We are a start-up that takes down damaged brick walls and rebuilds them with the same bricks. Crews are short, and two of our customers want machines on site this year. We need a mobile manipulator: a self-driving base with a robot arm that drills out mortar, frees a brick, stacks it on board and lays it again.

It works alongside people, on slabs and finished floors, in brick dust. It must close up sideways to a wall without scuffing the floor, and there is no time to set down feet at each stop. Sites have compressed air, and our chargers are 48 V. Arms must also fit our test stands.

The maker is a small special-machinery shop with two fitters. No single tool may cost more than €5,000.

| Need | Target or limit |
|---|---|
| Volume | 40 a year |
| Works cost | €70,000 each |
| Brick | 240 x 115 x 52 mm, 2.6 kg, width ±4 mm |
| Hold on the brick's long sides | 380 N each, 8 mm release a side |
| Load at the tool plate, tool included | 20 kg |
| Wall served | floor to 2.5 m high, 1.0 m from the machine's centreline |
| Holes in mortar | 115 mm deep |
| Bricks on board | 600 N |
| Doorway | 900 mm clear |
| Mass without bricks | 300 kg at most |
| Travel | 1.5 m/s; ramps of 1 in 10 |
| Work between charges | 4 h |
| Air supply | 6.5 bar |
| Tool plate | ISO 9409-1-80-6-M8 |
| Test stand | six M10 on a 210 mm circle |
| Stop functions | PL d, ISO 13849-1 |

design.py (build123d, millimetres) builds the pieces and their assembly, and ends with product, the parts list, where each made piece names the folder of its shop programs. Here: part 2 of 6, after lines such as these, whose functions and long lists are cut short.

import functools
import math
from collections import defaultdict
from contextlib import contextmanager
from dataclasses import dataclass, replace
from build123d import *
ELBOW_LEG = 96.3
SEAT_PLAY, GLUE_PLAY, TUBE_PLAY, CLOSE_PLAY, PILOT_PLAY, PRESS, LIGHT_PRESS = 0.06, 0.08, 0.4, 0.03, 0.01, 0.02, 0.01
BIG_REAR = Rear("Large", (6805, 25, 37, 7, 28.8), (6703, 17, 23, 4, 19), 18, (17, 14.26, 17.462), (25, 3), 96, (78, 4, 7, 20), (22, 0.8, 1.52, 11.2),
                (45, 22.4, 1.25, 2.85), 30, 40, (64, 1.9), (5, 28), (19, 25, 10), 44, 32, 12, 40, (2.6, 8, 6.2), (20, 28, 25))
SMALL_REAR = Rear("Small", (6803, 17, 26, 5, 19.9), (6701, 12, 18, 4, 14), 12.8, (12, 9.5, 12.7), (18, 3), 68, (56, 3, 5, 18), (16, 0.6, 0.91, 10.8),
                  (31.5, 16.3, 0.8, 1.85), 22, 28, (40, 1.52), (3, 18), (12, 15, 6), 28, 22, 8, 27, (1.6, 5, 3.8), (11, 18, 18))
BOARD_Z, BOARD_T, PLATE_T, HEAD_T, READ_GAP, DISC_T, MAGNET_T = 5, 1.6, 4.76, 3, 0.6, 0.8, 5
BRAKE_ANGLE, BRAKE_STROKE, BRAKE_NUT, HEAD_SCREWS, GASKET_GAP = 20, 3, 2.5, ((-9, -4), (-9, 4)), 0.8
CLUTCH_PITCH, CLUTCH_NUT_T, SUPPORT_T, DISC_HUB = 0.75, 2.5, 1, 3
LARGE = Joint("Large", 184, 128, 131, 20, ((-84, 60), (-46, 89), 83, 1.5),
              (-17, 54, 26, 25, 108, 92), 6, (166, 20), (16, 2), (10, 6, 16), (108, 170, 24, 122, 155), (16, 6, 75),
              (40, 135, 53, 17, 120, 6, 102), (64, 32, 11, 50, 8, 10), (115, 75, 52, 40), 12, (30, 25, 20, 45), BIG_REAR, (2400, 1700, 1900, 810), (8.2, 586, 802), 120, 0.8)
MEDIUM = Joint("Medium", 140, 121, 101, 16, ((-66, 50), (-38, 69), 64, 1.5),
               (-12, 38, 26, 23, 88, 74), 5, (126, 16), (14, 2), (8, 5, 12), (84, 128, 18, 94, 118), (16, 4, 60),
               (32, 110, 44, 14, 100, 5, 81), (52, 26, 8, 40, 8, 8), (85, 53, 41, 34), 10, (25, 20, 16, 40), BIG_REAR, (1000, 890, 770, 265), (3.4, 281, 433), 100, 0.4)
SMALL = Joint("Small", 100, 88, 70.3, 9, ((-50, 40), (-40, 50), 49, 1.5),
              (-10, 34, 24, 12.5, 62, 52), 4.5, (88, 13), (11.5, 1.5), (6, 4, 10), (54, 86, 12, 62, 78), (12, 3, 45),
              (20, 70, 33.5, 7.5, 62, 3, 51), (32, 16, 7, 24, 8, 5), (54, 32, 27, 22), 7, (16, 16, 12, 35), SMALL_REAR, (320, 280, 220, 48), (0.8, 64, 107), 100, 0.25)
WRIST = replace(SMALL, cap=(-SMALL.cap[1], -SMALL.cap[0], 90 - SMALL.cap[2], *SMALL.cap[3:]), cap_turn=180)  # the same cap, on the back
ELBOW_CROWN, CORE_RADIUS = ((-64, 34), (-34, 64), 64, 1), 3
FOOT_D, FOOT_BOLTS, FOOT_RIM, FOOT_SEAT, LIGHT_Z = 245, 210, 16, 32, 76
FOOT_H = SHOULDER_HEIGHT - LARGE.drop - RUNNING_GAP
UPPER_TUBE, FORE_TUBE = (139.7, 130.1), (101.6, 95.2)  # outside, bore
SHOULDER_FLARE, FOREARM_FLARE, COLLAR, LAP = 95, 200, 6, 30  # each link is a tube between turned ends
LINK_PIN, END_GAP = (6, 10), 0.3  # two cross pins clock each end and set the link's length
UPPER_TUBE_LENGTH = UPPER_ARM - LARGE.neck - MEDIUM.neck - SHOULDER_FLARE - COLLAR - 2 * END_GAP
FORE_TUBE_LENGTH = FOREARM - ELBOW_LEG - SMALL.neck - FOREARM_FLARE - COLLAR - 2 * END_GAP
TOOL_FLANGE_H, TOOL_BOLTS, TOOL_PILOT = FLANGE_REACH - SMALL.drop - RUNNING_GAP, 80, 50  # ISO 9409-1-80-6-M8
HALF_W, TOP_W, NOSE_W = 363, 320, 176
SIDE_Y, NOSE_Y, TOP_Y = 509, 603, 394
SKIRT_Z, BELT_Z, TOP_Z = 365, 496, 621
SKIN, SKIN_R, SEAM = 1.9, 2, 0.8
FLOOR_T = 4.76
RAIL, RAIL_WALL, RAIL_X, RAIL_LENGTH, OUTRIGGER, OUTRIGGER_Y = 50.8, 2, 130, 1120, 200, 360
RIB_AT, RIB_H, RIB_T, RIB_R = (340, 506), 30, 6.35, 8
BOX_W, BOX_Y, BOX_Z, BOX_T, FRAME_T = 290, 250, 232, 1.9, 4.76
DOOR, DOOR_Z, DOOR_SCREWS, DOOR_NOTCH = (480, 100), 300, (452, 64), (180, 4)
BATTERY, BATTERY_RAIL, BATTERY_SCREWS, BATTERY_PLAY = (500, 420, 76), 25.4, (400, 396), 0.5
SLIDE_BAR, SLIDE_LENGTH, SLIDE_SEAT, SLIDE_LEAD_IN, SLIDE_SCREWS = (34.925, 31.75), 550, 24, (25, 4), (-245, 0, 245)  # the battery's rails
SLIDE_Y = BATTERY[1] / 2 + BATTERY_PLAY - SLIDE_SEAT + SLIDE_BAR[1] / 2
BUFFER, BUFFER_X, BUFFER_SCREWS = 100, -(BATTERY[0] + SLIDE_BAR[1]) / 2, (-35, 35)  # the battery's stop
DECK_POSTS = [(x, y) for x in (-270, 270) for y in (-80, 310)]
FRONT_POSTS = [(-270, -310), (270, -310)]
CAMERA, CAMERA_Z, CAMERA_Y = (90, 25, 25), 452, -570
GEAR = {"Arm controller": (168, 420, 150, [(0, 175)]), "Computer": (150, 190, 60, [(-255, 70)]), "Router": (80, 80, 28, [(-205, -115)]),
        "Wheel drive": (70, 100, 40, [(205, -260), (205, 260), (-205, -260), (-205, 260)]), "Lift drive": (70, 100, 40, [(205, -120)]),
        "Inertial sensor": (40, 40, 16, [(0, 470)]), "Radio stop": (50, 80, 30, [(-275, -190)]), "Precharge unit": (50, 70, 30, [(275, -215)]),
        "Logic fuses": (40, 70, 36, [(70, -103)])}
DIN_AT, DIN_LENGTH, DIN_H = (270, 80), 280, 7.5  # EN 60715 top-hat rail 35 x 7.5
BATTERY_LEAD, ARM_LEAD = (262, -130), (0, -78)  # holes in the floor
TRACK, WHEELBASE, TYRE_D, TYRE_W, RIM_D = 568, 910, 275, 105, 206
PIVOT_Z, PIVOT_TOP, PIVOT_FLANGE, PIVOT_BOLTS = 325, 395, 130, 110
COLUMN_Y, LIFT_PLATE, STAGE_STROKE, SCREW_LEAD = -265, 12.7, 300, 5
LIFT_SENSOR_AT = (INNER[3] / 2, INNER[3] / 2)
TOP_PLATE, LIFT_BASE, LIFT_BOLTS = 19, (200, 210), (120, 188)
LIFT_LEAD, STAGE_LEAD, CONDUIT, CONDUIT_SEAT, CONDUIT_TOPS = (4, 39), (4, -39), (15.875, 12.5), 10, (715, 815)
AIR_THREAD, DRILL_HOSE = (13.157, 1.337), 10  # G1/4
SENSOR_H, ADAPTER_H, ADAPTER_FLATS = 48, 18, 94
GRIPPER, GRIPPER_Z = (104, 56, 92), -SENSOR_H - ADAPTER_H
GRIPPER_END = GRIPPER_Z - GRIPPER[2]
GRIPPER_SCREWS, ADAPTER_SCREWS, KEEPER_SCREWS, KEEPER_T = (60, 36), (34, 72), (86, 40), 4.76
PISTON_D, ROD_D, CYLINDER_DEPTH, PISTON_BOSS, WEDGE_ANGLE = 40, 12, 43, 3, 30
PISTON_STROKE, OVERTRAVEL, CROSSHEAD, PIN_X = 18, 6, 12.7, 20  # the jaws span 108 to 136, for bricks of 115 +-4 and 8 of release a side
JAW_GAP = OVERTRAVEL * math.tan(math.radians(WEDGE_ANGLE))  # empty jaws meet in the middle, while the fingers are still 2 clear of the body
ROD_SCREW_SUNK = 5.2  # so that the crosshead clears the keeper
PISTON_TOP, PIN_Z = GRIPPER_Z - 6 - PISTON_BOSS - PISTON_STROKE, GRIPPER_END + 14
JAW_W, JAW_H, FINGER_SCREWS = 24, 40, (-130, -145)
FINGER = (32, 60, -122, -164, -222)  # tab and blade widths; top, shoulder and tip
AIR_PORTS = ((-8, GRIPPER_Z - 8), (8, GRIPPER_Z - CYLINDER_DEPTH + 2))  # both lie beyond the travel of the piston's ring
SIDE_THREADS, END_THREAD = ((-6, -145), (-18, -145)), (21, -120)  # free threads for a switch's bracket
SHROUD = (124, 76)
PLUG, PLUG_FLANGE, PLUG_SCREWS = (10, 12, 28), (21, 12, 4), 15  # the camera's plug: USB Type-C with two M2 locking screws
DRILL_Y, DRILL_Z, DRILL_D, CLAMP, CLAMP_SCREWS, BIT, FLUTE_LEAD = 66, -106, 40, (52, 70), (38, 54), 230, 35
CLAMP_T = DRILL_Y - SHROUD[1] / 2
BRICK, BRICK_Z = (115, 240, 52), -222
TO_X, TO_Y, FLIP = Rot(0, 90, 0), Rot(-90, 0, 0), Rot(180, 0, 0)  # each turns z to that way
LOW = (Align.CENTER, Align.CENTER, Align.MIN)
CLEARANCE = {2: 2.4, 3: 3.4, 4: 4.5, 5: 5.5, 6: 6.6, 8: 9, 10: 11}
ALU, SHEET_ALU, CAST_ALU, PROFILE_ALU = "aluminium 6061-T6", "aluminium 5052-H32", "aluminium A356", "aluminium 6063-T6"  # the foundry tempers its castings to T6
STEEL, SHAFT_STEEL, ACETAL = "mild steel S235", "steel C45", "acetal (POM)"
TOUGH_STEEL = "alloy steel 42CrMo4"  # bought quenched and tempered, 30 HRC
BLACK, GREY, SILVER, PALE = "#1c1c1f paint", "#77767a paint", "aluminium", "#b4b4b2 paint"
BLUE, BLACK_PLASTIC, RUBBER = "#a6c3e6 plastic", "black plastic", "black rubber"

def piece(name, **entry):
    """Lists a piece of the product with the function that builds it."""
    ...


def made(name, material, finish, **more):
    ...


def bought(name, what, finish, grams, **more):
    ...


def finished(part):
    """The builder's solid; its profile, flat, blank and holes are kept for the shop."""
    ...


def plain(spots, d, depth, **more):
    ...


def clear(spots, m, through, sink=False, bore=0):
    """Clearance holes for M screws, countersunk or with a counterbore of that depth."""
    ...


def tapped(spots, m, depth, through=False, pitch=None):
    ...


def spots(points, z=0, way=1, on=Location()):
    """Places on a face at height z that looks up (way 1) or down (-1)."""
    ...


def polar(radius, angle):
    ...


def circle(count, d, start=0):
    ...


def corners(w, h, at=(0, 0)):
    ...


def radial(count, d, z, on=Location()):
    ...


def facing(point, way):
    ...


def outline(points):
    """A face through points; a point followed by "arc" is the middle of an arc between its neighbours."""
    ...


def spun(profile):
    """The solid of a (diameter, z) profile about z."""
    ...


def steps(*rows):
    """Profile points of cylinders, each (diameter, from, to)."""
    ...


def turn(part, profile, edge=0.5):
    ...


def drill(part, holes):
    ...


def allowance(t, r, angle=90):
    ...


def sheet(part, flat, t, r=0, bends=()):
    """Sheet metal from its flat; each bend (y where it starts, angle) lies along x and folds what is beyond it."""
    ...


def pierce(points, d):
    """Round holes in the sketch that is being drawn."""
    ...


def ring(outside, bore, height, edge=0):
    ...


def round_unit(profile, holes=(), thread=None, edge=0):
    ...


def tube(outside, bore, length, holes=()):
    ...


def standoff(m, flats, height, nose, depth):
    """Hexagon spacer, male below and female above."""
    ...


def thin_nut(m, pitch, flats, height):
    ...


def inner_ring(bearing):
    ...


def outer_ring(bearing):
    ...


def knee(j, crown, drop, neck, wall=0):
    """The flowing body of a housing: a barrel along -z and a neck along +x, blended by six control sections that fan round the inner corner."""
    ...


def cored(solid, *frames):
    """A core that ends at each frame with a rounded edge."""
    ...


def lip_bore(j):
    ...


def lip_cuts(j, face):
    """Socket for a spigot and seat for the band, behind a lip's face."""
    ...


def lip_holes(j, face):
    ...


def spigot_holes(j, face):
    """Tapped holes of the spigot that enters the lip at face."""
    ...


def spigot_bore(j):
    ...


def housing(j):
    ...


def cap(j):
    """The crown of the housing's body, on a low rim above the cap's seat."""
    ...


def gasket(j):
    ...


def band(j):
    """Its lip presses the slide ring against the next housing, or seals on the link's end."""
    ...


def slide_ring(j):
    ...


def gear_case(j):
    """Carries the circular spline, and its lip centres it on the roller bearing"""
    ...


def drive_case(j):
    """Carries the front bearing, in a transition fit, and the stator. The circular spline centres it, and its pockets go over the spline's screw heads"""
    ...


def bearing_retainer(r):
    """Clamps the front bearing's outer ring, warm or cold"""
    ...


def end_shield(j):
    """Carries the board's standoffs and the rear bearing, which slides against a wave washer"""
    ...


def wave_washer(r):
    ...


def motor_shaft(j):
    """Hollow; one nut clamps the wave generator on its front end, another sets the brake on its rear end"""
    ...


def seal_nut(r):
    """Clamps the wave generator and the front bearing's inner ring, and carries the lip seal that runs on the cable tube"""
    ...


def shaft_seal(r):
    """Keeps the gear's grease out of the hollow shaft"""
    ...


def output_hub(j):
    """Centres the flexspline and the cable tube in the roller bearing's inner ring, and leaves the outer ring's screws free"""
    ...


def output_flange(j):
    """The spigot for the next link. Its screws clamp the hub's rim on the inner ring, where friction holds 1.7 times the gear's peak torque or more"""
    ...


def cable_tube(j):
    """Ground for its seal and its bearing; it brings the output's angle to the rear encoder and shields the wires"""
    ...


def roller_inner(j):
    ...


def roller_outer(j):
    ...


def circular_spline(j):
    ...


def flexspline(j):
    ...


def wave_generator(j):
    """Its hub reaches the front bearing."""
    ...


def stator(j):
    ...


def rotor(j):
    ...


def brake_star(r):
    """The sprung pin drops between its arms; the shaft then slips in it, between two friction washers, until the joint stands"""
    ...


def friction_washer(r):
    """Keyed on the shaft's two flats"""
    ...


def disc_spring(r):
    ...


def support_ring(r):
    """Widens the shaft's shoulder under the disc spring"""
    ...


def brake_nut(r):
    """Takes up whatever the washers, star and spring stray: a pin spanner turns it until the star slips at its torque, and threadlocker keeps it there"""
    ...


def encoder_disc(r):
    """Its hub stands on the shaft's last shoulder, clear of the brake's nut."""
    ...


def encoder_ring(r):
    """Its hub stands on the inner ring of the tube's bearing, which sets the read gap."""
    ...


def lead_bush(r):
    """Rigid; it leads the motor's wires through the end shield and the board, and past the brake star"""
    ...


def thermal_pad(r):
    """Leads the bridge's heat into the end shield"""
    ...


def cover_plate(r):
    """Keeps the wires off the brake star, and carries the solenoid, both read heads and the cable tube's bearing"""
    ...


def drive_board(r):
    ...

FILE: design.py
def solenoid(r):
    """Its long nose guides the pin down to the star."""
    (d, height, thread), nose = r.solenoid, round(r.nut_z + 1 - r.plate_top)
    return round_unit(steps((thread, nose, 0), (d, 0, height), (0, height, height - 2), (d / 2 + 0.1, height - 2, 2), (r.pin[0] + 0.1, 2, nose)), thread=(thread, 0.75, 0, nose))


def brake_pin(r):
    tip, top = r.star_z + r.star[1] + 0.8 - r.plate_top, r.solenoid[1] - 2
    return round_unit(steps((r.pin[0], tip, 2 + BRAKE_STROKE), (r.solenoid[0] / 2, 2 + BRAKE_STROKE, top), (0, top, tip)))


def read_head(holes):
    with BuildPart() as part:
        with Locations((-6.5, 0)):
            Box(13, 14, HEAD_T, align=LOW)
        chamfer(part.edges().filter_by(Axis.Z), 1)
        drill(part, holes)
    return finished(part)


@bought("Motor encoder head", "incremental encoder read head 3.3 V", "#5a3a2a plastic", 2)
def make_motor_encoder_head():
    return read_head(tapped(spots(HEAD_SCREWS, HEAD_T), 2, HEAD_T, through=True))


@bought("Absolute encoder head", "absolute magnetic encoder read head 19 bit 3.3 V", "green plastic", 2)
def make_absolute_encoder_head():
    return read_head(clear(spots(HEAD_SCREWS, HEAD_T), 2, HEAD_T))


@bought("Board spacer", "steel hexagon spacer M3x5 male-female", "zinc steel", 1)
def make_board_spacer():
    return standoff(*SMALL_REAR.posts[1:3], BOARD_Z, 4.5, 4)


@bought("Plate spacer", "steel hexagon spacer M3x18 male-female", "zinc steel", 3)
def make_plate_spacer():
    return standoff(*SMALL_REAR.posts[1:], 5, 7)


@bought("Large board spacer", "steel hexagon spacer M4x5 male-female", "zinc steel", 2)
def make_large_board_spacer():
    return standoff(*BIG_REAR.posts[1:3], BOARD_Z, 8, 4)


@bought("Large plate spacer", "steel hexagon spacer M4x20 male-female", "zinc steel", 6)
def make_large_plate_spacer():
    return standoff(*BIG_REAR.posts[1:], 5, 7)


@made("Wrist housing", CAST_ALU, GREY)
def make_wrist_housing():
    return housing(WRIST)


def gear_set(j):
    return f"strain wave gear set size {j.gear[0]}, {j.ratio}:1, with Oldham hub"


def frameless_motor(j):
    return f"frameless brushless motor {j.motor[0]}x{j.motor[2]}, 48 V, {j.torque[0]} N m"


def roller_bearing(j):
    return "sealed crossed roller bearing {}x{}x{} with mounting holes and register, made to order".format(*j.roller)


def brake_solenoid(r):
    return "tubular pull solenoid {}x{} 12 V 2 W with return spring".format(*r.solenoid)


@made("Large housing", CAST_ALU, GREY)
def make_large_housing():
    return housing(LARGE)


@made("Large cap", "resin", BLUE)
def make_large_cap():
    return cap(LARGE)


@made("Large gasket", "rubber EPDM", RUBBER)
def make_large_gasket():
    return gasket(LARGE)


@made("Large slide ring", "PTFE", BLACK_PLASTIC)
def make_large_slide_ring():
    return slide_ring(LARGE)


@made("Large gear case", ALU, SILVER)
def make_large_gear_case():
    return gear_case(LARGE)


@made("Large drive case", ALU, SILVER)
def make_large_drive_case():
    return drive_case(LARGE)


@made("Large end shield", ALU, SILVER)
def make_large_end_shield():
    return end_shield(LARGE)


@made("Large motor shaft", SHAFT_STEEL, "steel")
def make_large_motor_shaft():
    return motor_shaft(LARGE)


@made("Large output hub", SHAFT_STEEL, "blackened steel")
def make_large_output_hub():
    return output_hub(LARGE)


@made("Large output flange", SHAFT_STEEL, "blackened steel")
def make_large_output_flange():
    return output_flange(LARGE)


@made("Large cable tube", "stainless steel 304", "stainless steel")
def make_large_cable_tube():
    return cable_tube(LARGE)


@bought("Large band", f"flat rubber sealing ring {LARGE.d}x{LARGE.band[0]}", RUBBER, 24, material="rubber NBR")
def make_large_band():
    return band(LARGE)


@bought("Large roller bearing inner", roller_bearing(LARGE), "steel", 0.45 * LARGE.grams[0])
def make_large_roller_bearing_inner():
    return roller_inner(LARGE)


@bought("Large roller bearing outer", roller_bearing(LARGE), "steel", 0.55 * LARGE.grams[0])
def make_large_roller_bearing_outer():
    return roller_outer(LARGE)


@bought("Large circular spline", gear_set(LARGE), "blackened steel", 0.45 * LARGE.grams[1])
def make_large_circular_spline():
    return circular_spline(LARGE)


@bought("Large flexspline", gear_set(LARGE), "steel", 0.2 * LARGE.grams[1])
def make_large_flexspline():
    return flexspline(LARGE)


@bought("Large wave generator", gear_set(LARGE), "steel", 0.35 * LARGE.grams[1])
def make_large_wave_generator():
    return wave_generator(LARGE)


@bought("Large stator", frameless_motor(LARGE), "copper", LARGE.grams[2])
def make_large_stator():
    return stator(LARGE)


@bought("Large rotor", frameless_motor(LARGE), "nickel", LARGE.grams[3])
def make_large_rotor():
    return rotor(LARGE)


@made("Medium housing", CAST_ALU, GREY)
def make_medium_housing():
    return housing(MEDIUM)


@made("Medium cap", "resin", BLUE)
def make_medium_cap():
    return cap(MEDIUM)


@made("Medium gasket", "rubber EPDM", RUBBER)
def make_medium_gasket():
    return gasket(MEDIUM)


@made("Medium slide ring", "PTFE", BLACK_PLASTIC)
def make_medium_slide_ring():
    return slide_ring(MEDIUM)


@made("Medium gear case", ALU, SILVER)
def make_medium_gear_case():
    return gear_case(MEDIUM)


@made("Medium drive case", ALU, SILVER)
def make_medium_drive_case():
    return drive_case(MEDIUM)


@made("Medium end shield", ALU, SILVER)
def make_medium_end_shield():
    return end_shield(MEDIUM)


@made("Medium motor shaft", SHAFT_STEEL, "steel")
def make_medium_motor_shaft():
    return motor_shaft(MEDIUM)


@made("Medium output hub", SHAFT_STEEL, "blackened steel")
def make_medium_output_hub():
    return output_hub(MEDIUM)


@made("Medium output flange", SHAFT_STEEL, "blackened steel")
def make_medium_output_flange():
    return output_flange(MEDIUM)


@made("Medium cable tube", "stainless steel 304", "stainless steel")
def make_medium_cable_tube():
    return cable_tube(MEDIUM)


@bought("Medium band", f"flat rubber sealing ring {MEDIUM.d}x{MEDIUM.band[0]}", RUBBER, 14, material="rubber NBR")
def make_medium_band():
    return band(MEDIUM)


@bought("Medium roller bearing inner", roller_bearing(MEDIUM), "steel", 0.45 * MEDIUM.grams[0])
def make_medium_roller_bearing_inner():
    return roller_inner(MEDIUM)


@bought("Medium roller bearing outer", roller_bearing(MEDIUM), "steel", 0.55 * MEDIUM.grams[0])
def make_medium_roller_bearing_outer():
    return roller_outer(MEDIUM)


@bought("Medium circular spline", gear_set(MEDIUM), "blackened steel", 0.45 * MEDIUM.grams[1])
def make_medium_circular_spline():
    return circular_spline(MEDIUM)


@bought("Medium flexspline", gear_set(MEDIUM), "steel", 0.2 * MEDIUM.grams[1])
def make_medium_flexspline():
    return flexspline(MEDIUM)


@bought("Medium wave generator", gear_set(MEDIUM), "steel", 0.35 * MEDIUM.grams[1])
def make_medium_wave_generator():
    return wave_generator(MEDIUM)


@bought("Medium stator", frameless_motor(MEDIUM), "copper", MEDIUM.grams[2])
def make_medium_stator():
    return stator(MEDIUM)


@bought("Medium rotor", frameless_motor(MEDIUM), "nickel", MEDIUM.grams[3])
def make_medium_rotor():
    return rotor(MEDIUM)


@made("Small housing", CAST_ALU, GREY)
def make_small_housing():
    return housing(SMALL)


@made("Small cap", "resin", BLUE)
def make_small_cap():
    return cap(SMALL)


@made("Small gasket", "rubber EPDM", RUBBER)
def make_small_gasket():
    return gasket(SMALL)


@made("Small slide ring", "PTFE", BLACK_PLASTIC)
def make_small_slide_ring():
    return slide_ring(SMALL)


@made("Small gear case", ALU, SILVER)
def make_small_gear_case():
    return gear_case(SMALL)


@made("Small drive case", ALU, SILVER)
def make_small_drive_case():
    return drive_case(SMALL)


@made("Small end shield", ALU, SILVER)
def make_small_end_shield():
    return end_shield(SMALL)


@made("Small motor shaft", SHAFT_STEEL, "steel")
def make_small_motor_shaft():
    return motor_shaft(SMALL)


@made("Small output hub", SHAFT_STEEL, "blackened steel")
def make_small_output_hub():
    return output_hub(SMALL)


@made("Small output flange", SHAFT_STEEL, "blackened steel")
def make_small_output_flange():
    return output_flange(SMALL)


@made("Small cable tube", "stainless steel 304", "stainless steel")
def make_small_cable_tube():
    return cable_tube(SMALL)


@bought("Small band", f"flat rubber sealing ring {SMALL.d}x{SMALL.band[0]}", RUBBER, 6, material="rubber NBR")
def make_small_band():
    return band(SMALL)


@bought("Small roller bearing inner", roller_bearing(SMALL), "steel", 0.45 * SMALL.grams[0])
def make_small_roller_bearing_inner():
    return roller_inner(SMALL)


@bought("Small roller bearing outer", roller_bearing(SMALL), "steel", 0.55 * SMALL.grams[0])
def make_small_roller_bearing_outer():
    return roller_outer(SMALL)


@bought("Small circular spline", gear_set(SMALL), "blackened steel", 0.45 * SMALL.grams[1])
def make_small_circular_spline():
    return circular_spline(SMALL)


@bought("Small flexspline", gear_set(SMALL), "steel", 0.2 * SMALL.grams[1])
def make_small_flexspline():
    return flexspline(SMALL)


@bought("Small wave generator", gear_set(SMALL), "steel", 0.35 * SMALL.grams[1])
def make_small_wave_generator():
    return wave_generator(SMALL)


@bought("Small stator", frameless_motor(SMALL), "copper", SMALL.grams[2])
def make_small_stator():
    return stator(SMALL)


@bought("Small rotor", frameless_motor(SMALL), "nickel", SMALL.grams[3])
def make_small_rotor():
    return rotor(SMALL)


@made("Large brake star", "stainless spring steel 301", "stainless steel")
def make_large_brake_star():
    return brake_star(BIG_REAR)


@made("Large cover plate", ALU, SILVER)
def make_large_cover_plate():
    return cover_plate(BIG_REAR)


@made("Large drive board", "FR4", "green plastic")
def make_large_drive_board():
    return drive_board(BIG_REAR)


@bought("Large brake solenoid", brake_solenoid(BIG_REAR), "zinc steel", 36)
def make_large_brake_solenoid():
    return solenoid(BIG_REAR)


@bought("Large brake pin", brake_solenoid(BIG_REAR), "steel", 9)
def make_large_brake_pin():
    return brake_pin(BIG_REAR)


@bought("Large encoder disc", f"incremental encoder disc {BIG_REAR.disc} on a set screw hub", "chrome", 9)
def make_large_encoder_disc():
    return encoder_disc(BIG_REAR)


@bought("Large encoder ring", f"absolute magnetic encoder ring {BIG_REAR.magnet} on a set screw hub", "#3a3a3c plastic", 18)
def make_large_encoder_ring():
    return encoder_ring(BIG_REAR)


@bought("Large solenoid nut", f"thin nut M{BIG_REAR.solenoid[2]}x0.75", "zinc steel", 1.3)
def make_large_solenoid_nut():
    return thin_nut(BIG_REAR.solenoid[2], 0.75, BIG_REAR.solenoid[2] + 3, BRAKE_NUT)


@bought("Large wave washer", f"bearing preload wave washer {BIG_REAR.bearing[2]}", "blackened steel", 0.7, material="spring steel", flexible=True)
def make_large_wave_washer():
    return wave_washer(BIG_REAR)


@bought("Large lead bush", "polyamide sleeve {1}x{2}".format(*BIG_REAR.phases), "white plastic", 0.6, material="PA6")
def make_large_lead_bush():
    return lead_bush(BIG_REAR)


@made("Large friction washer", "phosphor bronze", "bronze")
def make_large_friction_washer():
    return friction_washer(BIG_REAR)


@bought("Large disc spring", "disc spring DIN 2093 C {}x{}x{}".format(*BIG_REAR.spring), "blackened steel", 11.7, material="spring steel", flexible=True)
def make_large_disc_spring():
    return disc_spring(BIG_REAR)


@bought("Large support ring", f"shim ring DIN 988 {BIG_REAR.clutch[0]}x{BIG_REAR.support}x{SUPPORT_T}", "steel", 2.6)
def make_large_support_ring():
    return support_ring(BIG_REAR)


@made("Large brake nut", SHAFT_STEEL, "steel")
def make_large_brake_nut():
    return brake_nut(BIG_REAR)


@made("Large bearing retainer", "stainless steel 304", "stainless steel")
def make_large_bearing_retainer():
    return bearing_retainer(BIG_REAR)


@made("Large seal nut", SHAFT_STEEL, "steel")
def make_large_seal_nut():
    return seal_nut(BIG_REAR)


@bought("Large shaft seal", "radial lip seal {}x{}x{} FKM".format(BIG_REAR.tube[0], *BIG_REAR.seal), RUBBER, 1.5, material="rubber FKM")
def make_large_shaft_seal():
    return shaft_seal(BIG_REAR)


@bought("Large thermal pad", "self-adhesive thermal gap pad 6 W/m K, {}x{}".format(*BIG_REAR.pad), "#8fa3b8 plastic", 9, material="silicone")
def make_large_thermal_pad():
    return thermal_pad(BIG_REAR)


@bought("Bearing 6703 inner", "ball bearing {}-ZZ {}x{}x{}".format(*BIG_REAR.steady), "steel", 1.6)
def make_bearing_6703_inner():
    return inner_ring(BIG_REAR.steady)


@bought("Bearing 6703 outer", "ball bearing {}-ZZ {}x{}x{}".format(*BIG_REAR.steady), "steel", 2.4)
def make_bearing_6703_outer():
    return outer_ring(BIG_REAR.steady)


@piece("Bearing 6805 inner", bought="BEARING 6805")
def make_bearing_6805_inner():
    return inner_ring(BIG_REAR.bearing)


@piece("Bearing 6805 outer", bought="BEARING 6805")
def make_bearing_6805_outer():
    return outer_ring(BIG_REAR.bearing)


@made("Small brake star", "stainless spring steel 301", "stainless steel")
def make_small_brake_star():
    return brake_star(SMALL_REAR)


@made("Small cover plate", ALU, SILVER)
def make_small_cover_plate():
    return cover_plate(SMALL_REAR)


@made("Small drive board", "FR4", "green plastic")
def make_small_drive_board():
    return drive_board(SMALL_REAR)


@bought("Small brake solenoid", brake_solenoid(SMALL_REAR), "zinc steel", 12)
def make_small_brake_solenoid():
    return solenoid(SMALL_REAR)


@bought("Small brake pin", brake_solenoid(SMALL_REAR), "steel", 3)
def make_small_brake_pin():
    return brake_pin(SMALL_REAR)


@bought("Small encoder disc", f"incremental encoder disc {SMALL_REAR.disc} on a set screw hub", "chrome", 4)
def make_small_encoder_disc():
    return encoder_disc(SMALL_REAR)


@bought("Small encoder ring", f"absolute magnetic encoder ring {SMALL_REAR.magnet} on a set screw hub", "#3a3a3c plastic", 8)
def make_small_encoder_ring():
    return encoder_ring(SMALL_REAR)


@bought("Small solenoid nut", f"thin nut M{SMALL_REAR.solenoid[2]}x0.75", "zinc steel", 0.8)
def make_small_solenoid_nut():
    return thin_nut(SMALL_REAR.solenoid[2], 0.75, SMALL_REAR.solenoid[2] + 3, BRAKE_NUT)


@bought("Small wave washer", f"bearing preload wave washer {SMALL_REAR.bearing[2]}", "blackened steel", 0.5, material="spring steel", flexible=True)
def make_small_wave_washer():
    return wave_washer(SMALL_REAR)


@bought("Small lead bush", "polyamide sleeve {1}x{2}".format(*SMALL_REAR.phases), "white plastic", 0.2, material="PA6")
def make_small_lead_bush():
    return lead_bush(SMALL_REAR)


@made("Small friction washer", "phosphor bronze", "bronze")
def make_small_friction_washer():
    return friction_washer(SMALL_REAR)


@bought("Small disc spring", "disc spring DIN 2093 C {}x{}x{}".format(*SMALL_REAR.spring), "blackened steel", 3.6, material="spring steel", flexible=True)
def make_small_disc_spring():
    return disc_spring(SMALL_REAR)


@bought("Small support ring", f"shim ring DIN 988 {SMALL_REAR.clutch[0]}x{SMALL_REAR.support}x{SUPPORT_T}", "steel", 1.4)
def make_small_support_ring():
    return support_ring(SMALL_REAR)


@made("Small brake nut", SHAFT_STEEL, "steel")
def make_small_brake_nut():
    return brake_nut(SMALL_REAR)


@made("Small bearing retainer", "stainless steel 304", "stainless steel")
def make_small_bearing_retainer():
    return bearing_retainer(SMALL_REAR)


@made("Small seal nut", SHAFT_STEEL, "steel")
def make_small_seal_nut():
    return seal_nut(SMALL_REAR)


@bought("Small shaft seal", "radial lip seal {}x{}x{} FKM".format(SMALL_REAR.tube[0], *SMALL_REAR.seal), RUBBER, 0.8, material="rubber FKM")
def make_small_shaft_seal():
    return shaft_seal(SMALL_REAR)


@bought("Small thermal pad", "self-adhesive thermal gap pad 6 W/m K, {}x{}".format(*SMALL_REAR.pad), "#8fa3b8 plastic", 3, material="silicone")
def make_small_thermal_pad():
    return thermal_pad(SMALL_REAR)


@bought("Bearing 6701 inner", "ball bearing {}-ZZ {}x{}x{}".format(*SMALL_REAR.steady), "steel", 1.2)
def make_bearing_6701_inner():
    return inner_ring(SMALL_REAR.steady)


@bought("Bearing 6701 outer", "ball bearing {}-ZZ {}x{}x{}".format(*SMALL_REAR.steady), "steel", 1.9)
def make_bearing_6701_outer():
    return outer_ring(SMALL_REAR.steady)


@piece("Bearing 6803 inner", bought="BEARING 6803")
def make_bearing_6803_inner():
    return inner_ring(SMALL_REAR.bearing)


@piece("Bearing 6803 outer", bought="BEARING 6803")
def make_bearing_6803_outer():
    return outer_ring(SMALL_REAR.bearing)


# ================================================================ arm links
ELBOW_FACES = (Pos(0, 0, -ELBOW_LEG) * FLIP, TO_X * Pos(0, 0, ELBOW_LEG))


@functools.cache
def elbow_skin():
    return knee(MEDIUM, ELBOW_CROWN, ELBOW_LEG, ELBOW_LEG)


@functools.cache
def elbow_room():
    depth = MEDIUM.spigot[1] + 4
    chamber = knee(MEDIUM, ELBOW_CROWN, ELBOW_LEG, ELBOW_LEG, MEDIUM.wall)
    return cored(chamber, *[face * Pos(0, 0, -depth) for face in ELBOW_FACES]).fuse(*[face * spun(steps((lip_bore(MEDIUM), -depth - 1, 1), (0, 1, -depth - 1))) for face in ELBOW_FACES])


@made("Elbow", CAST_ALU, GREY)
def make_elbow():
    with BuildPart() as part:
        add(elbow_skin())
        add(elbow_room(), mode=Mode.SUBTRACT)
        for face in ELBOW_FACES:
            add(lip_cuts(MEDIUM, face), mode=Mode.SUBTRACT)
        drill(part, [hole for face in ELBOW_FACES for hole in lip_holes(MEDIUM, face)])
    return finished(part)


DOWEL_ANGLE, DOWEL_HOLE, DOWEL_SLOT, DOWEL_DEPTH = 30, 8.03, 10, 11  # the foot has a hole for one dowel and a radial slot for the other
FOOT_DOWELS = circle(2, FOOT_BOLTS, DOWEL_ANGLE)
FOOT_SLOT = Pos(*FOOT_DOWELS[1]) * Rot(0, 0, DOWEL_ANGLE)
LIGHT_LEAD, VALVE_LEAD = Rot(0, 0, 210) * Pos(LARGE.d / 2 - 1, 0, LIGHT_Z + 5) * TO_X, Rot(0, 0, 44) * Pos(FOOT_D / 2, 0, 9) * TO_X


@made("Arm foot", ALU, SILVER)
def make_arm_foot():
    j = LARGE
    lip, socket = FOOT_H - j.band[0], FOOT_H - j.spigot[1]
    with BuildPart() as part:
        turn(part, [(FOOT_D, 0), (FOOT_D, FOOT_RIM), (216, 44, "arc"), (194, LIGHT_Z),
                    *steps((j.d - 2, LIGHT_Z, lip), (j.d - 2 * j.band[1], lip, FOOT_H), (j.spigot[0], FOOT_H, socket), (lip_bore(j), socket, 50)), (182, FOOT_RIM), (182, 0)])
        with BuildSketch(FOOT_SLOT):
            SlotOverall(DOWEL_SLOT, DOWEL_HOLE)
        extrude(amount=DOWEL_DEPTH, mode=Mode.SUBTRACT)
        drill(part, plain(spots(circle(6, FOOT_BOLTS), LIGHT_Z), 23, LIGHT_Z - FOOT_SEAT, flat=True) + clear(spots(circle(6, FOOT_BOLTS), 0, -1), 10, FOOT_SEAT)
              + plain(spots(FOOT_DOWELS[:1], 0, -1), DOWEL_HOLE, DOWEL_DEPTH, ream=True) + lip_holes(j, Pos(0, 0, FOOT_H)) + plain([LIGHT_LEAD], 4, 13) + plain([VALVE_LEAD], 6, 34))
    return finished(part)


@bought("Light ring", "LED status ring 24 V 3 W", "#dcffe6 plastic", 45)
def make_light_ring():
    return ring(191, LARGE.d - 1.8, FOOT_H - LARGE.band[0] - LIGHT_Z, 1)


def link_pins(pipe, length):
    """Places of the cross pins on a link's tube."""
    return [spot for z in (LAP / 2 - END_GAP, length + END_GAP - LAP / 2) for spot in radial(2, pipe[0], z)]


def pin_holes(places):
    return plain(places, LINK_PIN[0] - PRESS, 9, ream=True)


@piece("Link pin", bought="ISO2338 {}x{}".format(*LINK_PIN))
def make_link_pin():
    return ring(LINK_PIN[0], 0, LINK_PIN[1], 0.4)


def link_end(j, outside, inside, length, pipe):
    """A turned end of a link: a spigot for the joint's lip below z = 0, and a lap that is bonded and pinned into the tube."""
    lap = pipe[1] - TUBE_PLAY
    with BuildPart() as part:
        turn(part, [*steps((j.spigot[0] - SEAT_PLAY, 0.3 - j.spigot[1], 0)), *outside, (pipe[0], length), *steps((lap, length, length + LAP - 1)), (lap - 2, length + LAP),
                    *inside, *steps((spigot_bore(j), 2, 0.3 - j.spigot[1]))])
        drill(part, spigot_holes(j, Location()) + pin_holes(radial(2, lap, length + LAP / 2)))
    return finished(part)


@made("Shoulder flare", ALU, SILVER)
def make_shoulder_flare():
    return link_end(LARGE, [(LARGE.d, 0), (LARGE.d, 6), (153, 48, "arc")], [(120, SHOULDER_FLARE + LAP), (120, SHOULDER_FLARE - 8), (140, 45), (spigot_bore(LARGE), 30)], SHOULDER_FLARE, UPPER_TUBE)


@made("Elbow collar", ALU, SILVER)
def make_elbow_collar():
    return link_end(MEDIUM, [(UPPER_TUBE[0], 0)], [(121, COLLAR + LAP), (121, COLLAR + 4)], COLLAR, UPPER_TUBE)


@made("Forearm flare", ALU, SILVER)
def make_forearm_flare():
    return link_end(MEDIUM, [(MEDIUM.d, 0), (MEDIUM.d, 5), (124, 40, "arc"), (115, 80)], [(88, FOREARM_FLARE + LAP), (88, 135), (100, 115), (spigot_bore(MEDIUM), 60)], FOREARM_FLARE, FORE_TUBE)


@made("Wrist collar", ALU, SILVER)
def make_wrist_collar():
    return link_end(SMALL, [(SMALL.d, 0)], [(88, COLLAR + LAP), (88, COLLAR + 4)], COLLAR, FORE_TUBE)


@made("Upper arm tube", ALU, SILVER)
def make_upper_arm_tube():
    return tube(*UPPER_TUBE, UPPER_TUBE_LENGTH, pin_holes(link_pins(UPPER_TUBE, UPPER_TUBE_LENGTH)))


@made("Forearm tube", ALU, SILVER)
def make_forearm_tube():
    return tube(*FORE_TUBE, FORE_TUBE_LENGTH, pin_holes(link_pins(FORE_TUBE, FORE_TUBE_LENGTH)))


TOOL_SOCKET = Rot(0, 0, 180) * Pos(SMALL.d / 2, 0, 34) * TO_X
TOOL_DOWEL = [polar(TOOL_BOLTS / 2, 0)]
TOOL_FLOOR, TOOL_BOARD, TOOL_POSTS = 17, 64, circle(3, 54)
TOOL_TERMINALS = {"plus": (8, 9), "neck": (-2, 0), "minus": (8, -9), "socket": (-22, 0)}


@made("Tool flange", ALU, SILVER)
def make_tool_flange():
    """Its face is z = 0: ISO 9409-1-80-6-M8."""
    j, top = SMALL, TOOL_FLANGE_H
    with BuildPart() as part:
        turn(part, steps((j.d, 0, top - j.band[0]), (j.d - 2 * j.band[1], top - j.band[0], top), (j.spigot[0], top, top - j.spigot[1]),
                         (lip_bore(j) + 2, top - j.spigot[1], 21), (TOOL_BOARD + 2, 21, TOOL_FLOOR), (26, TOOL_FLOOR, 7), (TOOL_PILOT, 7, 0)))
        drill(part, lip_holes(j, Pos(0, 0, top)) + tapped(spots(circle(6, TOOL_BOLTS, 30), 0, -1), 8, 14.5)
              + plain(spots(TOOL_DOWEL, 0, -1), 7.98, 10, ream=True) + tapped([TOOL_SOCKET], 8, 8, through=True, pitch=1) + tapped(spots(TOOL_POSTS, TOOL_FLOOR), 3, 6))
    return finished(part)


@made("Tool board", "FR4", "green plastic")
def make_tool_board():
    """Gives the tool a fused and regulated 24 V, a bus of its own, two inputs and two outputs"""
    with BuildPart() as part:
        with BuildSketch():
            Circle(TOOL_BOARD / 2)
            pierce(TOOL_POSTS, 3.2)
        extrude(amount=BOARD_T)
    return finished(part)


@bought("Tool socket", "M8 panel socket 8 pin 30 V 1.5 A", "nickel", 6)
def make_tool_socket():
    return round_unit(steps((8, -7, 0), (11, 0, 3), (8, 3, 9), (5, 9, 4), (0, 4, -7)), thread=(8, 1, 0, -7))


def strap(d):
    """A band round a tube, with an eye for the hose bundle on its +x side."""
    with BuildPart() as part:
        with BuildSketch():
            Circle(d / 2 + 2.5)
            with Locations((d / 2 + 13, 0)):
                Circle(13)
                Circle(10.5, mode=Mode.SUBTRACT)
            Circle(d / 2, mode=Mode.SUBTRACT)
        extrude(amount=8, both=True)
    return finished(part)

@bought("Upper arm strap", "hook-and-loop strap 16 wide with hose eye, for 140 tube", RUBBER, 22, material="fabric")
def make_upper_arm_strap():
    return strap(UPPER_TUBE[0])


@bought("Forearm strap", "hook-and-loop strap 16 wide with hose eye, for 100 tube", RUBBER, 17, material="fabric")
def make_forearm_strap():
    return strap(FORE_TUBE[0])


# ================================================================ tool
@bought("Force sensor", "six-axis force and torque sensor 9 to 48 V RS-485, ISO 9409-1-80", "#141416 paint", 750)
def make_force_sensor():
    with BuildPart() as part:
        turn(part, steps((100, -SENSOR_H, -36), (97, -36, -34), (100, -34, 0), (TOOL_PILOT - 0.04, 0, 5), (0, 5, -SENSOR_H + 4), (40, -SENSOR_H + 4, -SENSOR_H)), 0.6)
        for angle, d, height, dimple in ((15, 10, 0.5, 0), (90, 15, 1, 4), (180, 10, 5, 4)):  # lamp, screwed cover, cable gland
            add(Rot(0, 0, angle) * Pos(50, 0, -18) * TO_X * spun([*steps((d, -1, height), (dimple, height, 0.2)), (0, 0.2), (0, -1)]))
        drill(part, clear(spots(circle(6, TOOL_BOLTS, 30), -SENSOR_H, -1), 8, SENSOR_H, bore=SENSOR_H - 13)
              + tapped(spots(corners(*ADAPTER_SCREWS), -SENSOR_H, -1), 6, 12) + plain(spots(TOOL_DOWEL), 8.05, 9))
    return finished(part)


@made("Tool adapter", ALU, SILVER)
def make_tool_adapter():
    """Its lower spigot closes the gripper's cylinder."""
    plug = PISTON_D - SEAT_PLAY
    with BuildPart() as part:
        turn(part, steps((plug, -6, -4.5), (PISTON_D - 3.2, -4.5, -1.9), (plug, -1.9, 0), (100, 0, ADAPTER_H), (39.95, ADAPTER_H, ADAPTER_H + 3), (0, ADAPTER_H + 3, -6)), 0.7)
        with BuildSketch():
            RegularPolygon(ADAPTER_FLATS / 2, 8, major_radius=False, rotation=22.5)
        extrude(amount=2 * ADAPTER_H, both=True, mode=Mode.INTERSECT)
        drill(part, clear(spots(corners(*GRIPPER_SCREWS), ADAPTER_H), 6, ADAPTER_H, bore=8) + clear(spots(corners(*ADAPTER_SCREWS), 0, -1), 6, ADAPTER_H, bore=7))
    return finished(part)


SADDLE_SCREWS = [(way * 7, -CLAMP_SCREWS[1] / 2) for way in (-1, 1)] + [(way * 17, 0) for way in (-1, 1)]


def clamp_spots(y, screws=SADDLE_SCREWS):
    return [facing((x, y, DRILL_Z + z), (0, 1, 0)) for x, z in screws]


def port_spots():
    return [facing((-GRIPPER[0] / 2, y, z), (-1, 0, 0)) for y, z in AIR_PORTS]


@made("Gripper body", ALU, SILVER)
def make_gripper_body():
    """The cylinder above, the jaws' channel below."""
    length, width, height = GRIPPER
    floor = GRIPPER_Z - CYLINDER_DEPTH
    spare = [facing((x, width / 2, z), (0, 1, 0)) for x, z in SIDE_THREADS] + [facing((-length / 2, *END_THREAD), (-1, 0, 0))]
    with BuildPart() as part:
        with Locations((0, 0, GRIPPER_END)):
            Box(length, width, height, align=LOW)
            Box(length, JAW_W, JAW_H, align=LOW, mode=Mode.SUBTRACT)
        with Locations((0, 0, floor)):
            Cylinder(PISTON_D / 2, CYLINDER_DEPTH, align=LOW, mode=Mode.SUBTRACT)
            Cylinder(10, 8, mode=Mode.SUBTRACT)
        chamfer(part.edges().filter_by(GeomType.CIRCLE).sort_by(Axis.Z)[-1], 1)
        drill(part, plain([Pos(0, 0, floor - 4)], ROD_D, 16, ream=True) + tapped(spots(corners(*GRIPPER_SCREWS), GRIPPER_Z), 6, 12)
              + tapped(spots(corners(*KEEPER_SCREWS), GRIPPER_END, -1), 5, 10) + tapped(clamp_spots(width / 2), 5, 11)
              + tapped(port_spots(), 5, 7) + plain(port_spots(), 3.5, length / 2 - 16) + tapped(spare, 4, 6))
    return finished(part)


@made("Piston", "stainless steel 303", "stainless steel")
def make_piston():
    """Double acting; its boss stops it short of the upper port"""
    top, land, end = PISTON_TOP, PISTON_D - 0.1, PIN_Z + CROSSHEAD / 2
    with BuildPart() as part:
        turn(part, steps((ROD_D - 0.05, end, top - 8), (land, top - 8, top - 5.3), (PISTON_D - 3.2, top - 5.3, top - 2.7), (land, top - 2.7, top),
                         (16, top, top + PISTON_BOSS), (0, top + PISTON_BOSS, end)), 0.7)
        drill(part, tapped([Pos(0, 0, end) * FLIP], 5, 10))
    return finished(part)


@made("Crosshead", SHAFT_STEEL, "blackened steel")
def make_crosshead():
    """On the piston's rod; each of its two pins drives the fork of one jaw"""
    middle = PIN_X + 7
    with BuildPart() as part:
        Box(CROSSHEAD, CROSSHEAD, 2 * middle, align=LOW)
        part.bar = ({"type": "rect", "w": CROSSHEAD, "h": CROSSHEAD}, 2 * middle)
        drill(part, plain([facing((0, CROSSHEAD / 2, middle + x), (0, 1, 0)) for x in (-PIN_X, PIN_X)], 5.98, CROSSHEAD + 2, ream=True)
              + clear([facing((CROSSHEAD / 2, 0, middle), (1, 0, 0))], 5, CROSSHEAD, bore=ROD_SCREW_SUNK))
    return finished(part)


@piece("Piston ring", bought="ORING 36.5x2", finish=RUBBER, material="rubber NBR")
def make_piston_ring():
    with BuildPart() as part:
        Torus(19.25, 1)
    return finished(part)


@bought("Rod seal", "pneumatic rod seal 12x20x4 NBR", RUBBER, 1, material="rubber NBR")
def make_rod_seal():
    return ring(20.4, ROD_D - 1, 4)


@piece("Wedge pin", bought="ISO2338 6x22")
def make_wedge_pin():
    return ring(6, 0, 22, 0.4)


def finger_spots(x):
    return [facing((x, 0, z), (1, 0, 0)) for z in FINGER_SCREWS]


@made("Jaw", TOUGH_STEEL, "blackened steel")
def make_jaw():
    """A forked slide; the slanted slot through both cheeks is the wedge"""
    end, slope = BRICK[0] / 2, math.tan(math.radians(WEDGE_ANGLE))
    low, high = [Vector(PIN_X - slope * z, PIN_Z + z) for z in (-OVERTRAVEL - 0.5, PISTON_STROKE + 0.5)]
    with BuildPart() as part:
        with Locations((end, 0, GRIPPER_END + JAW_H / 2)):
            Box(end - JAW_GAP, JAW_W - 0.08, JAW_H - 0.08, align=(Align.MAX, Align.CENTER, Align.CENTER))
        with BuildSketch(Plane.XY.offset(GRIPPER_END)):
            SlotCenterToCenter(2 * PIN_X + 22, CROSSHEAD + 0.5)
        extrude(amount=JAW_H, mode=Mode.SUBTRACT)
        with BuildSketch(Plane.XZ):
            with Locations((low + high) / 2):
                SlotCenterToCenter((high - low).length, 6.1, rotation=90 + WEDGE_ANGLE)
        extrude(amount=JAW_W, both=True, mode=Mode.SUBTRACT)
        drill(part, tapped(finger_spots(end), 6, 14))
    return finished(part)


@made("Jaw keeper", "stainless steel 304", "stainless steel")
def make_jaw_keeper():
    with BuildPart() as part:
        with BuildSketch(mode=Mode.PRIVATE) as flat:
            RectangleRounded(*GRIPPER[:2], 2)
        sheet(part, flat.sketch, KEEPER_T)
        drill(part, clear(spots(corners(*KEEPER_SCREWS), 0, -1), 5, KEEPER_T, sink=True))
    return finished(part)


@made("Finger", SHAFT_STEEL, "nickel")
def make_finger():
    tab, blade, top, shoulder, tip = FINGER
    with BuildPart() as part:
        with BuildSketch(Plane.YZ) as plate:
            Polygon((tab / 2, top), (-tab / 2, top), (-tab / 2, shoulder + 4), (-blade / 2, shoulder), (-blade / 2, tip),
                    (blade / 2, tip), (blade / 2, shoulder), (tab / 2, shoulder + 4), align=None)
            fillet(plate.vertices().filter_by(lambda v: abs(v.Y - shoulder - 4) < 0.1), 7)
            fillet(plate.vertices().filter_by(lambda v: min(abs(v.Y - z) for z in (top, shoulder, tip)) < 0.01), 4)
        extrude(amount=13)
        with Locations((13, 0, tip)):
            Box(10, blade, shoulder - tip + 12, align=LOW, mode=Mode.SUBTRACT)
        drill(part, clear(finger_spots(13), 6, 13, bore=6.5))
    return finished(part)


CAMERA_SCREWS = [(-22.5, 0), (22.5, 0)]
TOOL_CAMERA_SCREWS = [(way * CLAMP_SCREWS[0] / 2, 0) for way in (-1, 1)]  # the driver reaches them through the far wall
TOOL_CAMERA = Pos(0, -SHROUD[1] / 2, DRILL_Z + CLAMP_SCREWS[1] / 2) * Rot(90, 0, 0)


@made("Tool shroud", "PETG", "#e8c81e plastic")
def make_tool_shroud():
    """Slips over the gripper; it carries the camera, and four sleeves pass the drill's load through it."""
    length, half, end = SHROUD[0], SHROUD[1] / 2, (SHROUD[0] - GRIPPER[0]) / 2
    with BuildPart() as part:
        with BuildSketch(Plane.YZ):
            Polygon((half, GRIPPER_Z), (-half, GRIPPER_Z), (-half, -96), (18, -120), (29, -140), (half, -140), align=None)
        extrude(amount=length / 2, both=True)
        fillet(part.edges().filter_by(Axis.Z), 3)
        with Locations((0, -0.2)):
            Box(GRIPPER[0] + 1, GRIPPER[1] + 0.4, 300, mode=Mode.SUBTRACT)
        Box(BRICK[0] + 1, JAW_W + 1, 300, mode=Mode.SUBTRACT)  # it passes the jaws
        drill(part, plain(clamp_spots(half), 8.3, 10.5) + clear(clamp_spots(half, corners(*CLAMP_SCREWS)[:2]), 5, 10) + plain([spot * Pos(0, 0, end) for spot in port_spots()], 12, end, flat=True)
              + clear(spots(TOOL_CAMERA_SCREWS, -9.6, -1, TOOL_CAMERA), 3, 10, bore=3.6))
    return finished(part)


CAMERA_PORT = Location(Plane((2 - CAMERA[0] / 2, 0, CAMERA[1] / 2), (0, 1, 0), (-1, 0, 0)))


def camera(lenses, screws, ports=()):
    with BuildPart() as part:
        with BuildSketch(Plane(lenses)):
            SlotOverall(*CAMERA[:2])
        extrude(amount=-CAMERA[2])
        for port in ports:
            with Locations(port):
                Box(CAMERA[2], CAMERA[1], 3, align=LOW, mode=Mode.SUBTRACT)
        drill(part, tapped(spots(screws, 0, -1), 3, 6) + plain(spots([(-30, 0), (-12, 0), (20, 0), (32, 0)], on=lenses), 8, 0.8, flat=True)
              + tapped([spot for port in ports for spot in spots(pair((0, 0), PLUG_SCREWS), on=port)], 2, 5))
    return finished(part)


@bought("Depth camera", "stereo depth camera 90x25x25 USB 5 V, rear threads", "#55555a paint", 72)
def make_depth_camera():
    return camera(Pos(0, 0, CAMERA[2]), CAMERA_SCREWS)


@bought("Tool camera", "stereo depth camera 90x25x25 USB 5 V, side threads", "#c9c5c2 paint", 72)
def make_tool_camera():
    return camera(Pos(0, -CAMERA[2] / 2, CAMERA[1] / 2) * Rot(90, 0, 0), TOOL_CAMERA_SCREWS, [CAMERA_PORT])


@bought("Camera plug", "screw-lock plug of an active optical USB 3 cable 6 m, with regulator 24 V to 5 V 1.5 A", BLACK_PLASTIC, 12)
def make_camera_plug():
    with BuildPart() as part:
        Box(*PLUG_FLANGE, align=LOW)
        fillet(part.edges().filter_by(Axis.Z), 2)
        with BuildSketch():
            RectangleRounded(*PLUG[:2], 2)
        extrude(amount=PLUG[2])
        drill(part, clear(spots(pair((0, 0), PLUG_SCREWS), PLUG_FLANGE[2]), 2, PLUG_FLANGE[2]))
    return finished(part)


def clamp_half(thick, holes):
    """Half of the drill's clamp: the split lies at z = 0.5, the drill's axis along x."""
    with BuildPart() as part:
        with Locations((0, 0, 0.5)):
            Box(*CLAMP, thick - 0.5, align=LOW)
        Cylinder(DRILL_D / 2, CLAMP[0], rotation=(0, 90, 0), mode=Mode.SUBTRACT)
        drill(part, holes)
    return finished(part)


@made("Drill saddle", ALU, SILVER)
def make_drill_saddle():
    return clamp_half(CLAMP_T, tapped(spots(corners(*CLAMP_SCREWS), 0.5, -1), 5, 14) + clear(spots(SADDLE_SCREWS, 0.5, -1), 5, CLAMP_T, bore=CLAMP_T - 3))


@made("Drill clamp", ALU, SILVER)
def make_drill_clamp():
    return clamp_half(CLAMP_T, clear(spots(corners(*CLAMP_SCREWS), CLAMP_T), 5, CLAMP_T, bore=4))


AIR_MOTOR = "pneumatic vane motor 6 bar 3.3 N m 1000 rpm with planetary gearbox"


@bought("Air drill motor", AIR_MOTOR, "stainless steel", 850)
def make_air_drill_motor():
    """From the rear: push-in fitting, hexagon reducer, spanner flats, motor, gearbox with its seams."""
    gearbox = [row for a, b in ((-30, 46), (47, 54), (55, 65)) for row in ((DRILL_D, a, b), (DRILL_D - 1, b, b + 1))]
    with BuildPart() as part:
        turn(part, steps((16, -102, -99), (13, -99, -98), (17, -98, -82), (20, -82, -76), (DRILL_D - 2, -76, -30), *gearbox, (DRILL_D, 66, 70),
                         (12.1, 70, 40), (0, 40, -88), (DRILL_HOSE, -88, -102)), 0.8)
        with BuildSketch(Plane.XY.offset(-82)):
            RegularPolygon(12, 6, major_radius=False)
        extrude(amount=6)
        with Locations((0, DRILL_D / 2, -76), (0, -DRILL_D / 2, -76)):
            Box(DRILL_D, 6, 20, mode=Mode.SUBTRACT)
    return finished(part)


@bought("Air drill spindle", AIR_MOTOR, "steel", 35)
def make_air_drill_spindle():
    return round_unit(steps((12, 40.1, 72), (9.525, 72, 84), (0, 84, 40.1)), thread=(9.525, 1.058, 72, 84))  # 3/8-24 UNF


@bought("Chuck", "keyed drill chuck 3/8-24, three jaws that clamp 1 to 10 mm", "blackened steel", 170, threads=[{"male": False, "d": 9.525, "pitch": 1.058, "from": [0, 0, 72], "to": [0, 0, 86]}])
def make_chuck():
    profile = [*steps((30, 72, 78), (35, 78, 96), (28, 96, 110)), (14, 118), (11, 124), *steps((8, 124, 94), (0, 94, 86), (9.525, 86, 72))]
    with BuildPart() as part:
        turn(part, profile, 0.8)
        with Locations((0, 0, 96)), PolarLocations(17.5, 32):
            Box(6, 1.5, 5, mode=Mode.SUBTRACT)  # the teeth that the key turns
        drill(part, plain(radial(3, 28, 104), 5, 5))
    return finished(part)


@bought("Masonry bit", "carbide masonry drill 8x260", "steel", 75)
def make_masonry_bit():
    with BuildPart() as part:
        turn(part, steps((8, -30, BIT - 5 - 6 * FLUTE_LEAD), (0, BIT - 5 - 6 * FLUTE_LEAD, -30)), 0)
        lands = [point for angle in (0, 180) for point in (polar(3.6, angle - 40), (*polar(3.6, angle), "arc"), polar(3.6, angle + 40), (*polar(1.6, angle + 90), "arc"))]
        with Locations(*[(0, 0, BIT - 5 - k * FLUTE_LEAD / 2) for k in range(1, 13)]):
            add(Solid.extrude_linear_with_rotation(outline(lands), (0, 0, 0), (0, 0, FLUTE_LEAD / 2), 180))
        add(spun([*steps((8, BIT - 5, BIT - 2)), (0, BIT), (0, BIT - 5)]))
    return finished(part)


@bought("Push fitting", "push-in fitting M5 for 6 mm tube", "nickel", 5)
def make_push_fitting():
    return round_unit(steps((5, -4, 0), (10, 0, 18), (6, 18, 5), (2.5, 5, -4)), thread=(5, 0.8, 0, -4))


@bought("Brick", "clay brick 240x115x52", "#b8664a paint", 2600, prop=True)
def make_brick():
    with BuildPart() as part:
        Box(*BRICK, align=LOW)
        chamfer(part.edges(), 2)
    return finished(part)


# ================================================================ chassis
MODULES = {f"{end} {side}": Pos(x * TRACK / 2, y * WHEELBASE / 2) * Rot(0, 0, 90 - 90 * x) for side, x in (("left", 1), ("right", -1)) for end, y in (("front", -1), ("rear", 1))}
PIVOT_POSTS = circle(4, PIVOT_BOLTS, 45)
DIN_SCREWS = [(DIN_AT[0], DIN_AT[1] + y) for y in (8 - DIN_LENGTH / 2, DIN_LENGTH / 2 - 8)]
BRACKET_SCREWS = [(x, CAMERA_Y + 22) for x in (-25, 25)]
FLOOR_LEADS = [BATTERY_LEAD, ARM_LEAD, (LIFT_LEAD[0], COLUMN_Y + LIFT_LEAD[1])]
TRAY_SCREWS = [(x, way * SLIDE_Y) for x in SLIDE_SCREWS for way in (-1, 1)] + [(BUFFER_X, y) for y in BUFFER_SCREWS]
BATTERY_HOLE = 8  # wide enough for the battery's play between its rails
ACCESS_HOLES = [(x, y) for x, y in DECK_POSTS if abs(y) < BOX_Y]  # for the driver
CHARGE_SCREWS = [(x, -NOSE_Y + 22) for x in (-55, 55)]


def ears(name, at=(0, 0)):
    """Screw places of a unit of control gear."""
    return [(at[0], at[1] + way * (GEAR[name][1] / 2 + 8)) for way in (-1, 1)]


@made("Chassis plate", STEEL, BLACK)
def make_chassis_plate():
    side = [(NOSE_W - 1, -NOSE_Y + 2), (HALF_W - 2, -SIDE_Y + 1), (HALF_W - 2, SIDE_Y - 1), (NOSE_W - 1, NOSE_Y - 2)]
    with BuildPart() as part:
        with BuildSketch(mode=Mode.PRIVATE) as flat:
            Polygon(*side, *[(-x, -y) for x, y in side], align=None)
            for x, y in corners(TRACK, WHEELBASE):
                pierce([(x, y)], 86.5)
                pierce([(x + u, y + v) for u, v in PIVOT_POSTS], CLEARANCE[8])
            with Locations(GEAR["Arm controller"][3]):
                RectangleRounded(130, 360, 20, mode=Mode.SUBTRACT)
            for x, width, length in ((200, 70, 220), (-222, 110, 170)):
                with Locations((x, 70)):
                    RectangleRounded(width, length, 20, mode=Mode.SUBTRACT)
            pierce(DECK_POSTS + FRONT_POSTS + CHARGE_SCREWS, CLEARANCE[6])
            pierce(CLEAT_SCREWS, CLEARANCE[6] + 1)
            pierce(FLOOR_LEADS, 38)
            pierce([(0, -NOSE_Y + 22)], 16)
            pierce([(LIFT_SENSOR_AT[0], COLUMN_Y + LIFT_SENSOR_AT[1])], 26)  # a socket reaches the lift sensor's nut
        sheet(part, flat.sketch, FLOOR_T)
        threads = [point for name, unit in GEAR.items() for at in unit[3] for point in ears(name, at)] + DIN_SCREWS + BRACKET_SCREWS
        drill(part, tapped(spots(threads, FLOOR_T), 5, FLOOR_T, through=True))
    return finished(part)


def box_rail(length):
    with BuildPart() as part:
        with BuildSketch():
            RectangleRounded(RAIL, RAIL, 5)
            RectangleRounded(RAIL - 2 * RAIL_WALL, RAIL - 2 * RAIL_WALL, 5 - RAIL_WALL, mode=Mode.SUBTRACT)
        extrude(amount=length)
        part.bar = ({"type": "box", "w": RAIL, "h": RAIL, "wall": RAIL_WALL, "r": 5}, length)
    return finished(part)


@made("Long rail", STEEL, BLACK)
def make_long_rail():
    return box_rail(RAIL_LENGTH)


@made("Outrigger", STEEL, BLACK)
def make_outrigger():
    return box_rail(OUTRIGGER)


@made("Corner rib", STEEL, BLACK)
def make_corner_rib():
    """Closes the frame round a wheel module, from the outrigger to the long rail"""
    along, across = RIB_AT[1] - OUTRIGGER_Y - RAIL / 2 - RIB_R, RIB_AT[0] - RAIL_X - RAIL / 2 - RIB_R
    with BuildPart() as part:
        with BuildSketch(mode=Mode.PRIVATE) as flat:
            Rectangle(RIB_H, along + allowance(RIB_T, RIB_R) + across, align=(Align.CENTER, Align.MIN))
        sheet(part, flat.sketch, RIB_T, RIB_R, [(along, 90)])
    return finished(part)


@made("Column seat", STEEL, BLACK)
def make_column_seat():
    with BuildPart() as part:
        with BuildSketch(mode=Mode.PRIVATE) as flat:
            RectangleRounded(2 * RAIL_X - RAIL, LIFT_BASE[1] + 10, 8)
            RectangleRounded(130, 150, 12, mode=Mode.SUBTRACT)
        sheet(part, flat.sketch, LIFT_PLATE)
        drill(part, tapped(spots(corners(*LIFT_BOLTS), LIFT_PLATE), 8, LIFT_PLATE, through=True))
    return finished(part)


TRAY_WALL, TRAY_FLOOR = SKIRT_Z - BOX_Z - 2 * BOX_T, 2 * BOX_Y - 4 * BOX_T


@made("Battery tray", STEEL, BLACK)
def make_battery_tray():
    """Front wall, floor and rear wall of the battery box."""
    bend = allowance(BOX_T, BOX_T)
    length = 2 * TRAY_WALL + 2 * bend + TRAY_FLOOR
    with BuildPart() as part:
        with BuildSketch(mode=Mode.PRIVATE) as flat:
            Rectangle(2 * (BOX_W - FRAME_T), length, align=(Align.CENTER, Align.MIN))
            pierce(corners(*BATTERY_SCREWS, (0, length / 2)), BATTERY_HOLE)
            pierce([(x, length / 2 + y) for x, y in TRAY_SCREWS], CLEARANCE[6])
            pierce([(x, length / 2 + y) for x, y in ACCESS_HOLES], 14)
        sheet(part, flat.sketch, BOX_T, BOX_T, [(TRAY_WALL, 90), (TRAY_WALL + bend + TRAY_FLOOR, 90)])
    return finished(part)


@made("Battery frame", STEEL, BLACK)
def make_battery_frame():
    with BuildPart() as part:
        with BuildSketch(mode=Mode.PRIVATE) as flat:
            with Locations((0, (SKIRT_Z + BOX_Z) / 2 - DOOR_Z)):
                Rectangle(2 * BOX_Y, SKIRT_Z - BOX_Z)
            RectangleRounded(BATTERY[1] + 10, BATTERY[2] + 10, 3, mode=Mode.SUBTRACT)
        sheet(part, flat.sketch, FRAME_T)
        drill(part, tapped(spots(corners(*DOOR_SCREWS), FRAME_T), 5, FRAME_T, through=True))
    return finished(part)


@made("Battery door", SHEET_ALU, PALE)
def make_battery_door():
    with BuildPart() as part:
        with BuildSketch(mode=Mode.PRIVATE) as flat:
            Rectangle(*DOOR)
            chamfer(flat.vertices(), 12)
            with PolarLocations(0, 2), Locations((0, -DOOR[1] / 2)):
                Trapezoid(*DOOR_NOTCH, 30, align=(Align.CENTER, Align.MIN), mode=Mode.SUBTRACT)
            pierce(corners(*DOOR_SCREWS), CLEARANCE[5])
        sheet(part, flat.sketch, SKIN)
    return finished(part)


@made("Battery rail", ACETAL, BLACK_PLASTIC)
def make_battery_rail():
    """Screwed to the tray. The battery slides in its rebate, which opens to -x and -y, and its lip leads it over the screws"""
    (height, width), (run, flare) = SLIDE_BAR, SLIDE_LEAD_IN
    lip = SLIDE_SEAT - width / 2
    under = lambda along, y: facing((height / 2, y, SLIDE_LENGTH / 2 + along), (1, 0, 0))
    with BuildPart() as part:
        Box(height, width, SLIDE_LENGTH, align=LOW)
        part.bar = ({"type": "rect", "w": height, "h": width}, SLIDE_LENGTH)
        with BuildSketch(Plane.YZ.offset(-height / 2)):
            Polygon((-width, 0), (lip + flare, 0), (lip, run), (lip, SLIDE_LENGTH - run), (lip + flare, SLIDE_LENGTH), (-width, SLIDE_LENGTH), align=None)
        extrude(amount=height - BATTERY_RAIL, mode=Mode.SUBTRACT)
        drill(part, tapped([under(x, 0) for x in SLIDE_SCREWS], 6, 17)
              + plain([under(way * BATTERY_SCREWS[0] / 2, BATTERY_SCREWS[1] / 2 - SLIDE_Y) for way in (-1, 1)], BATTERY_HOLE, BATTERY_RAIL + 0.5))
    return finished(part)


@made("Battery stop", ACETAL, BLACK_PLASTIC)
def make_battery_stop():
    """The battery meets it when its four threads lie over the screws' holes"""
    height, width = SLIDE_BAR
    with BuildPart() as part:
        Box(height, width, BUFFER, align=LOW)
        part.bar = ({"type": "rect", "w": height, "h": width}, BUFFER)
        drill(part, tapped([facing((height / 2, 0, BUFFER / 2 + y), (1, 0, 0)) for y in BUFFER_SCREWS], 6, 17))
    return finished(part)


@bought("Battery", "LiFePO4 battery 48 V 45 Ah 100 A with BMS protection and thermistor", "#27406b paint", 22000)
def make_battery():
    with BuildPart() as part:
        Box(*BATTERY, align=LOW)
        fillet(part.edges().filter_by(Axis.Z), 10)
        with Locations(*[(way * BATTERY[0] / 2, 0, BATTERY[2] / 2) for way in (-1, 1)]):
            Box(40, 110, 28, mode=Mode.SUBTRACT)
        with Locations((BATTERY[0] / 2, BATTERY_LEAD[1], BATTERY[2] / 2)):
            Box(24, 44, 22, mode=Mode.SUBTRACT)  # its socket lies behind the left door
        drill(part, tapped(spots(corners(*BATTERY_SCREWS), 0, -1), 6, 15))
    return finished(part)
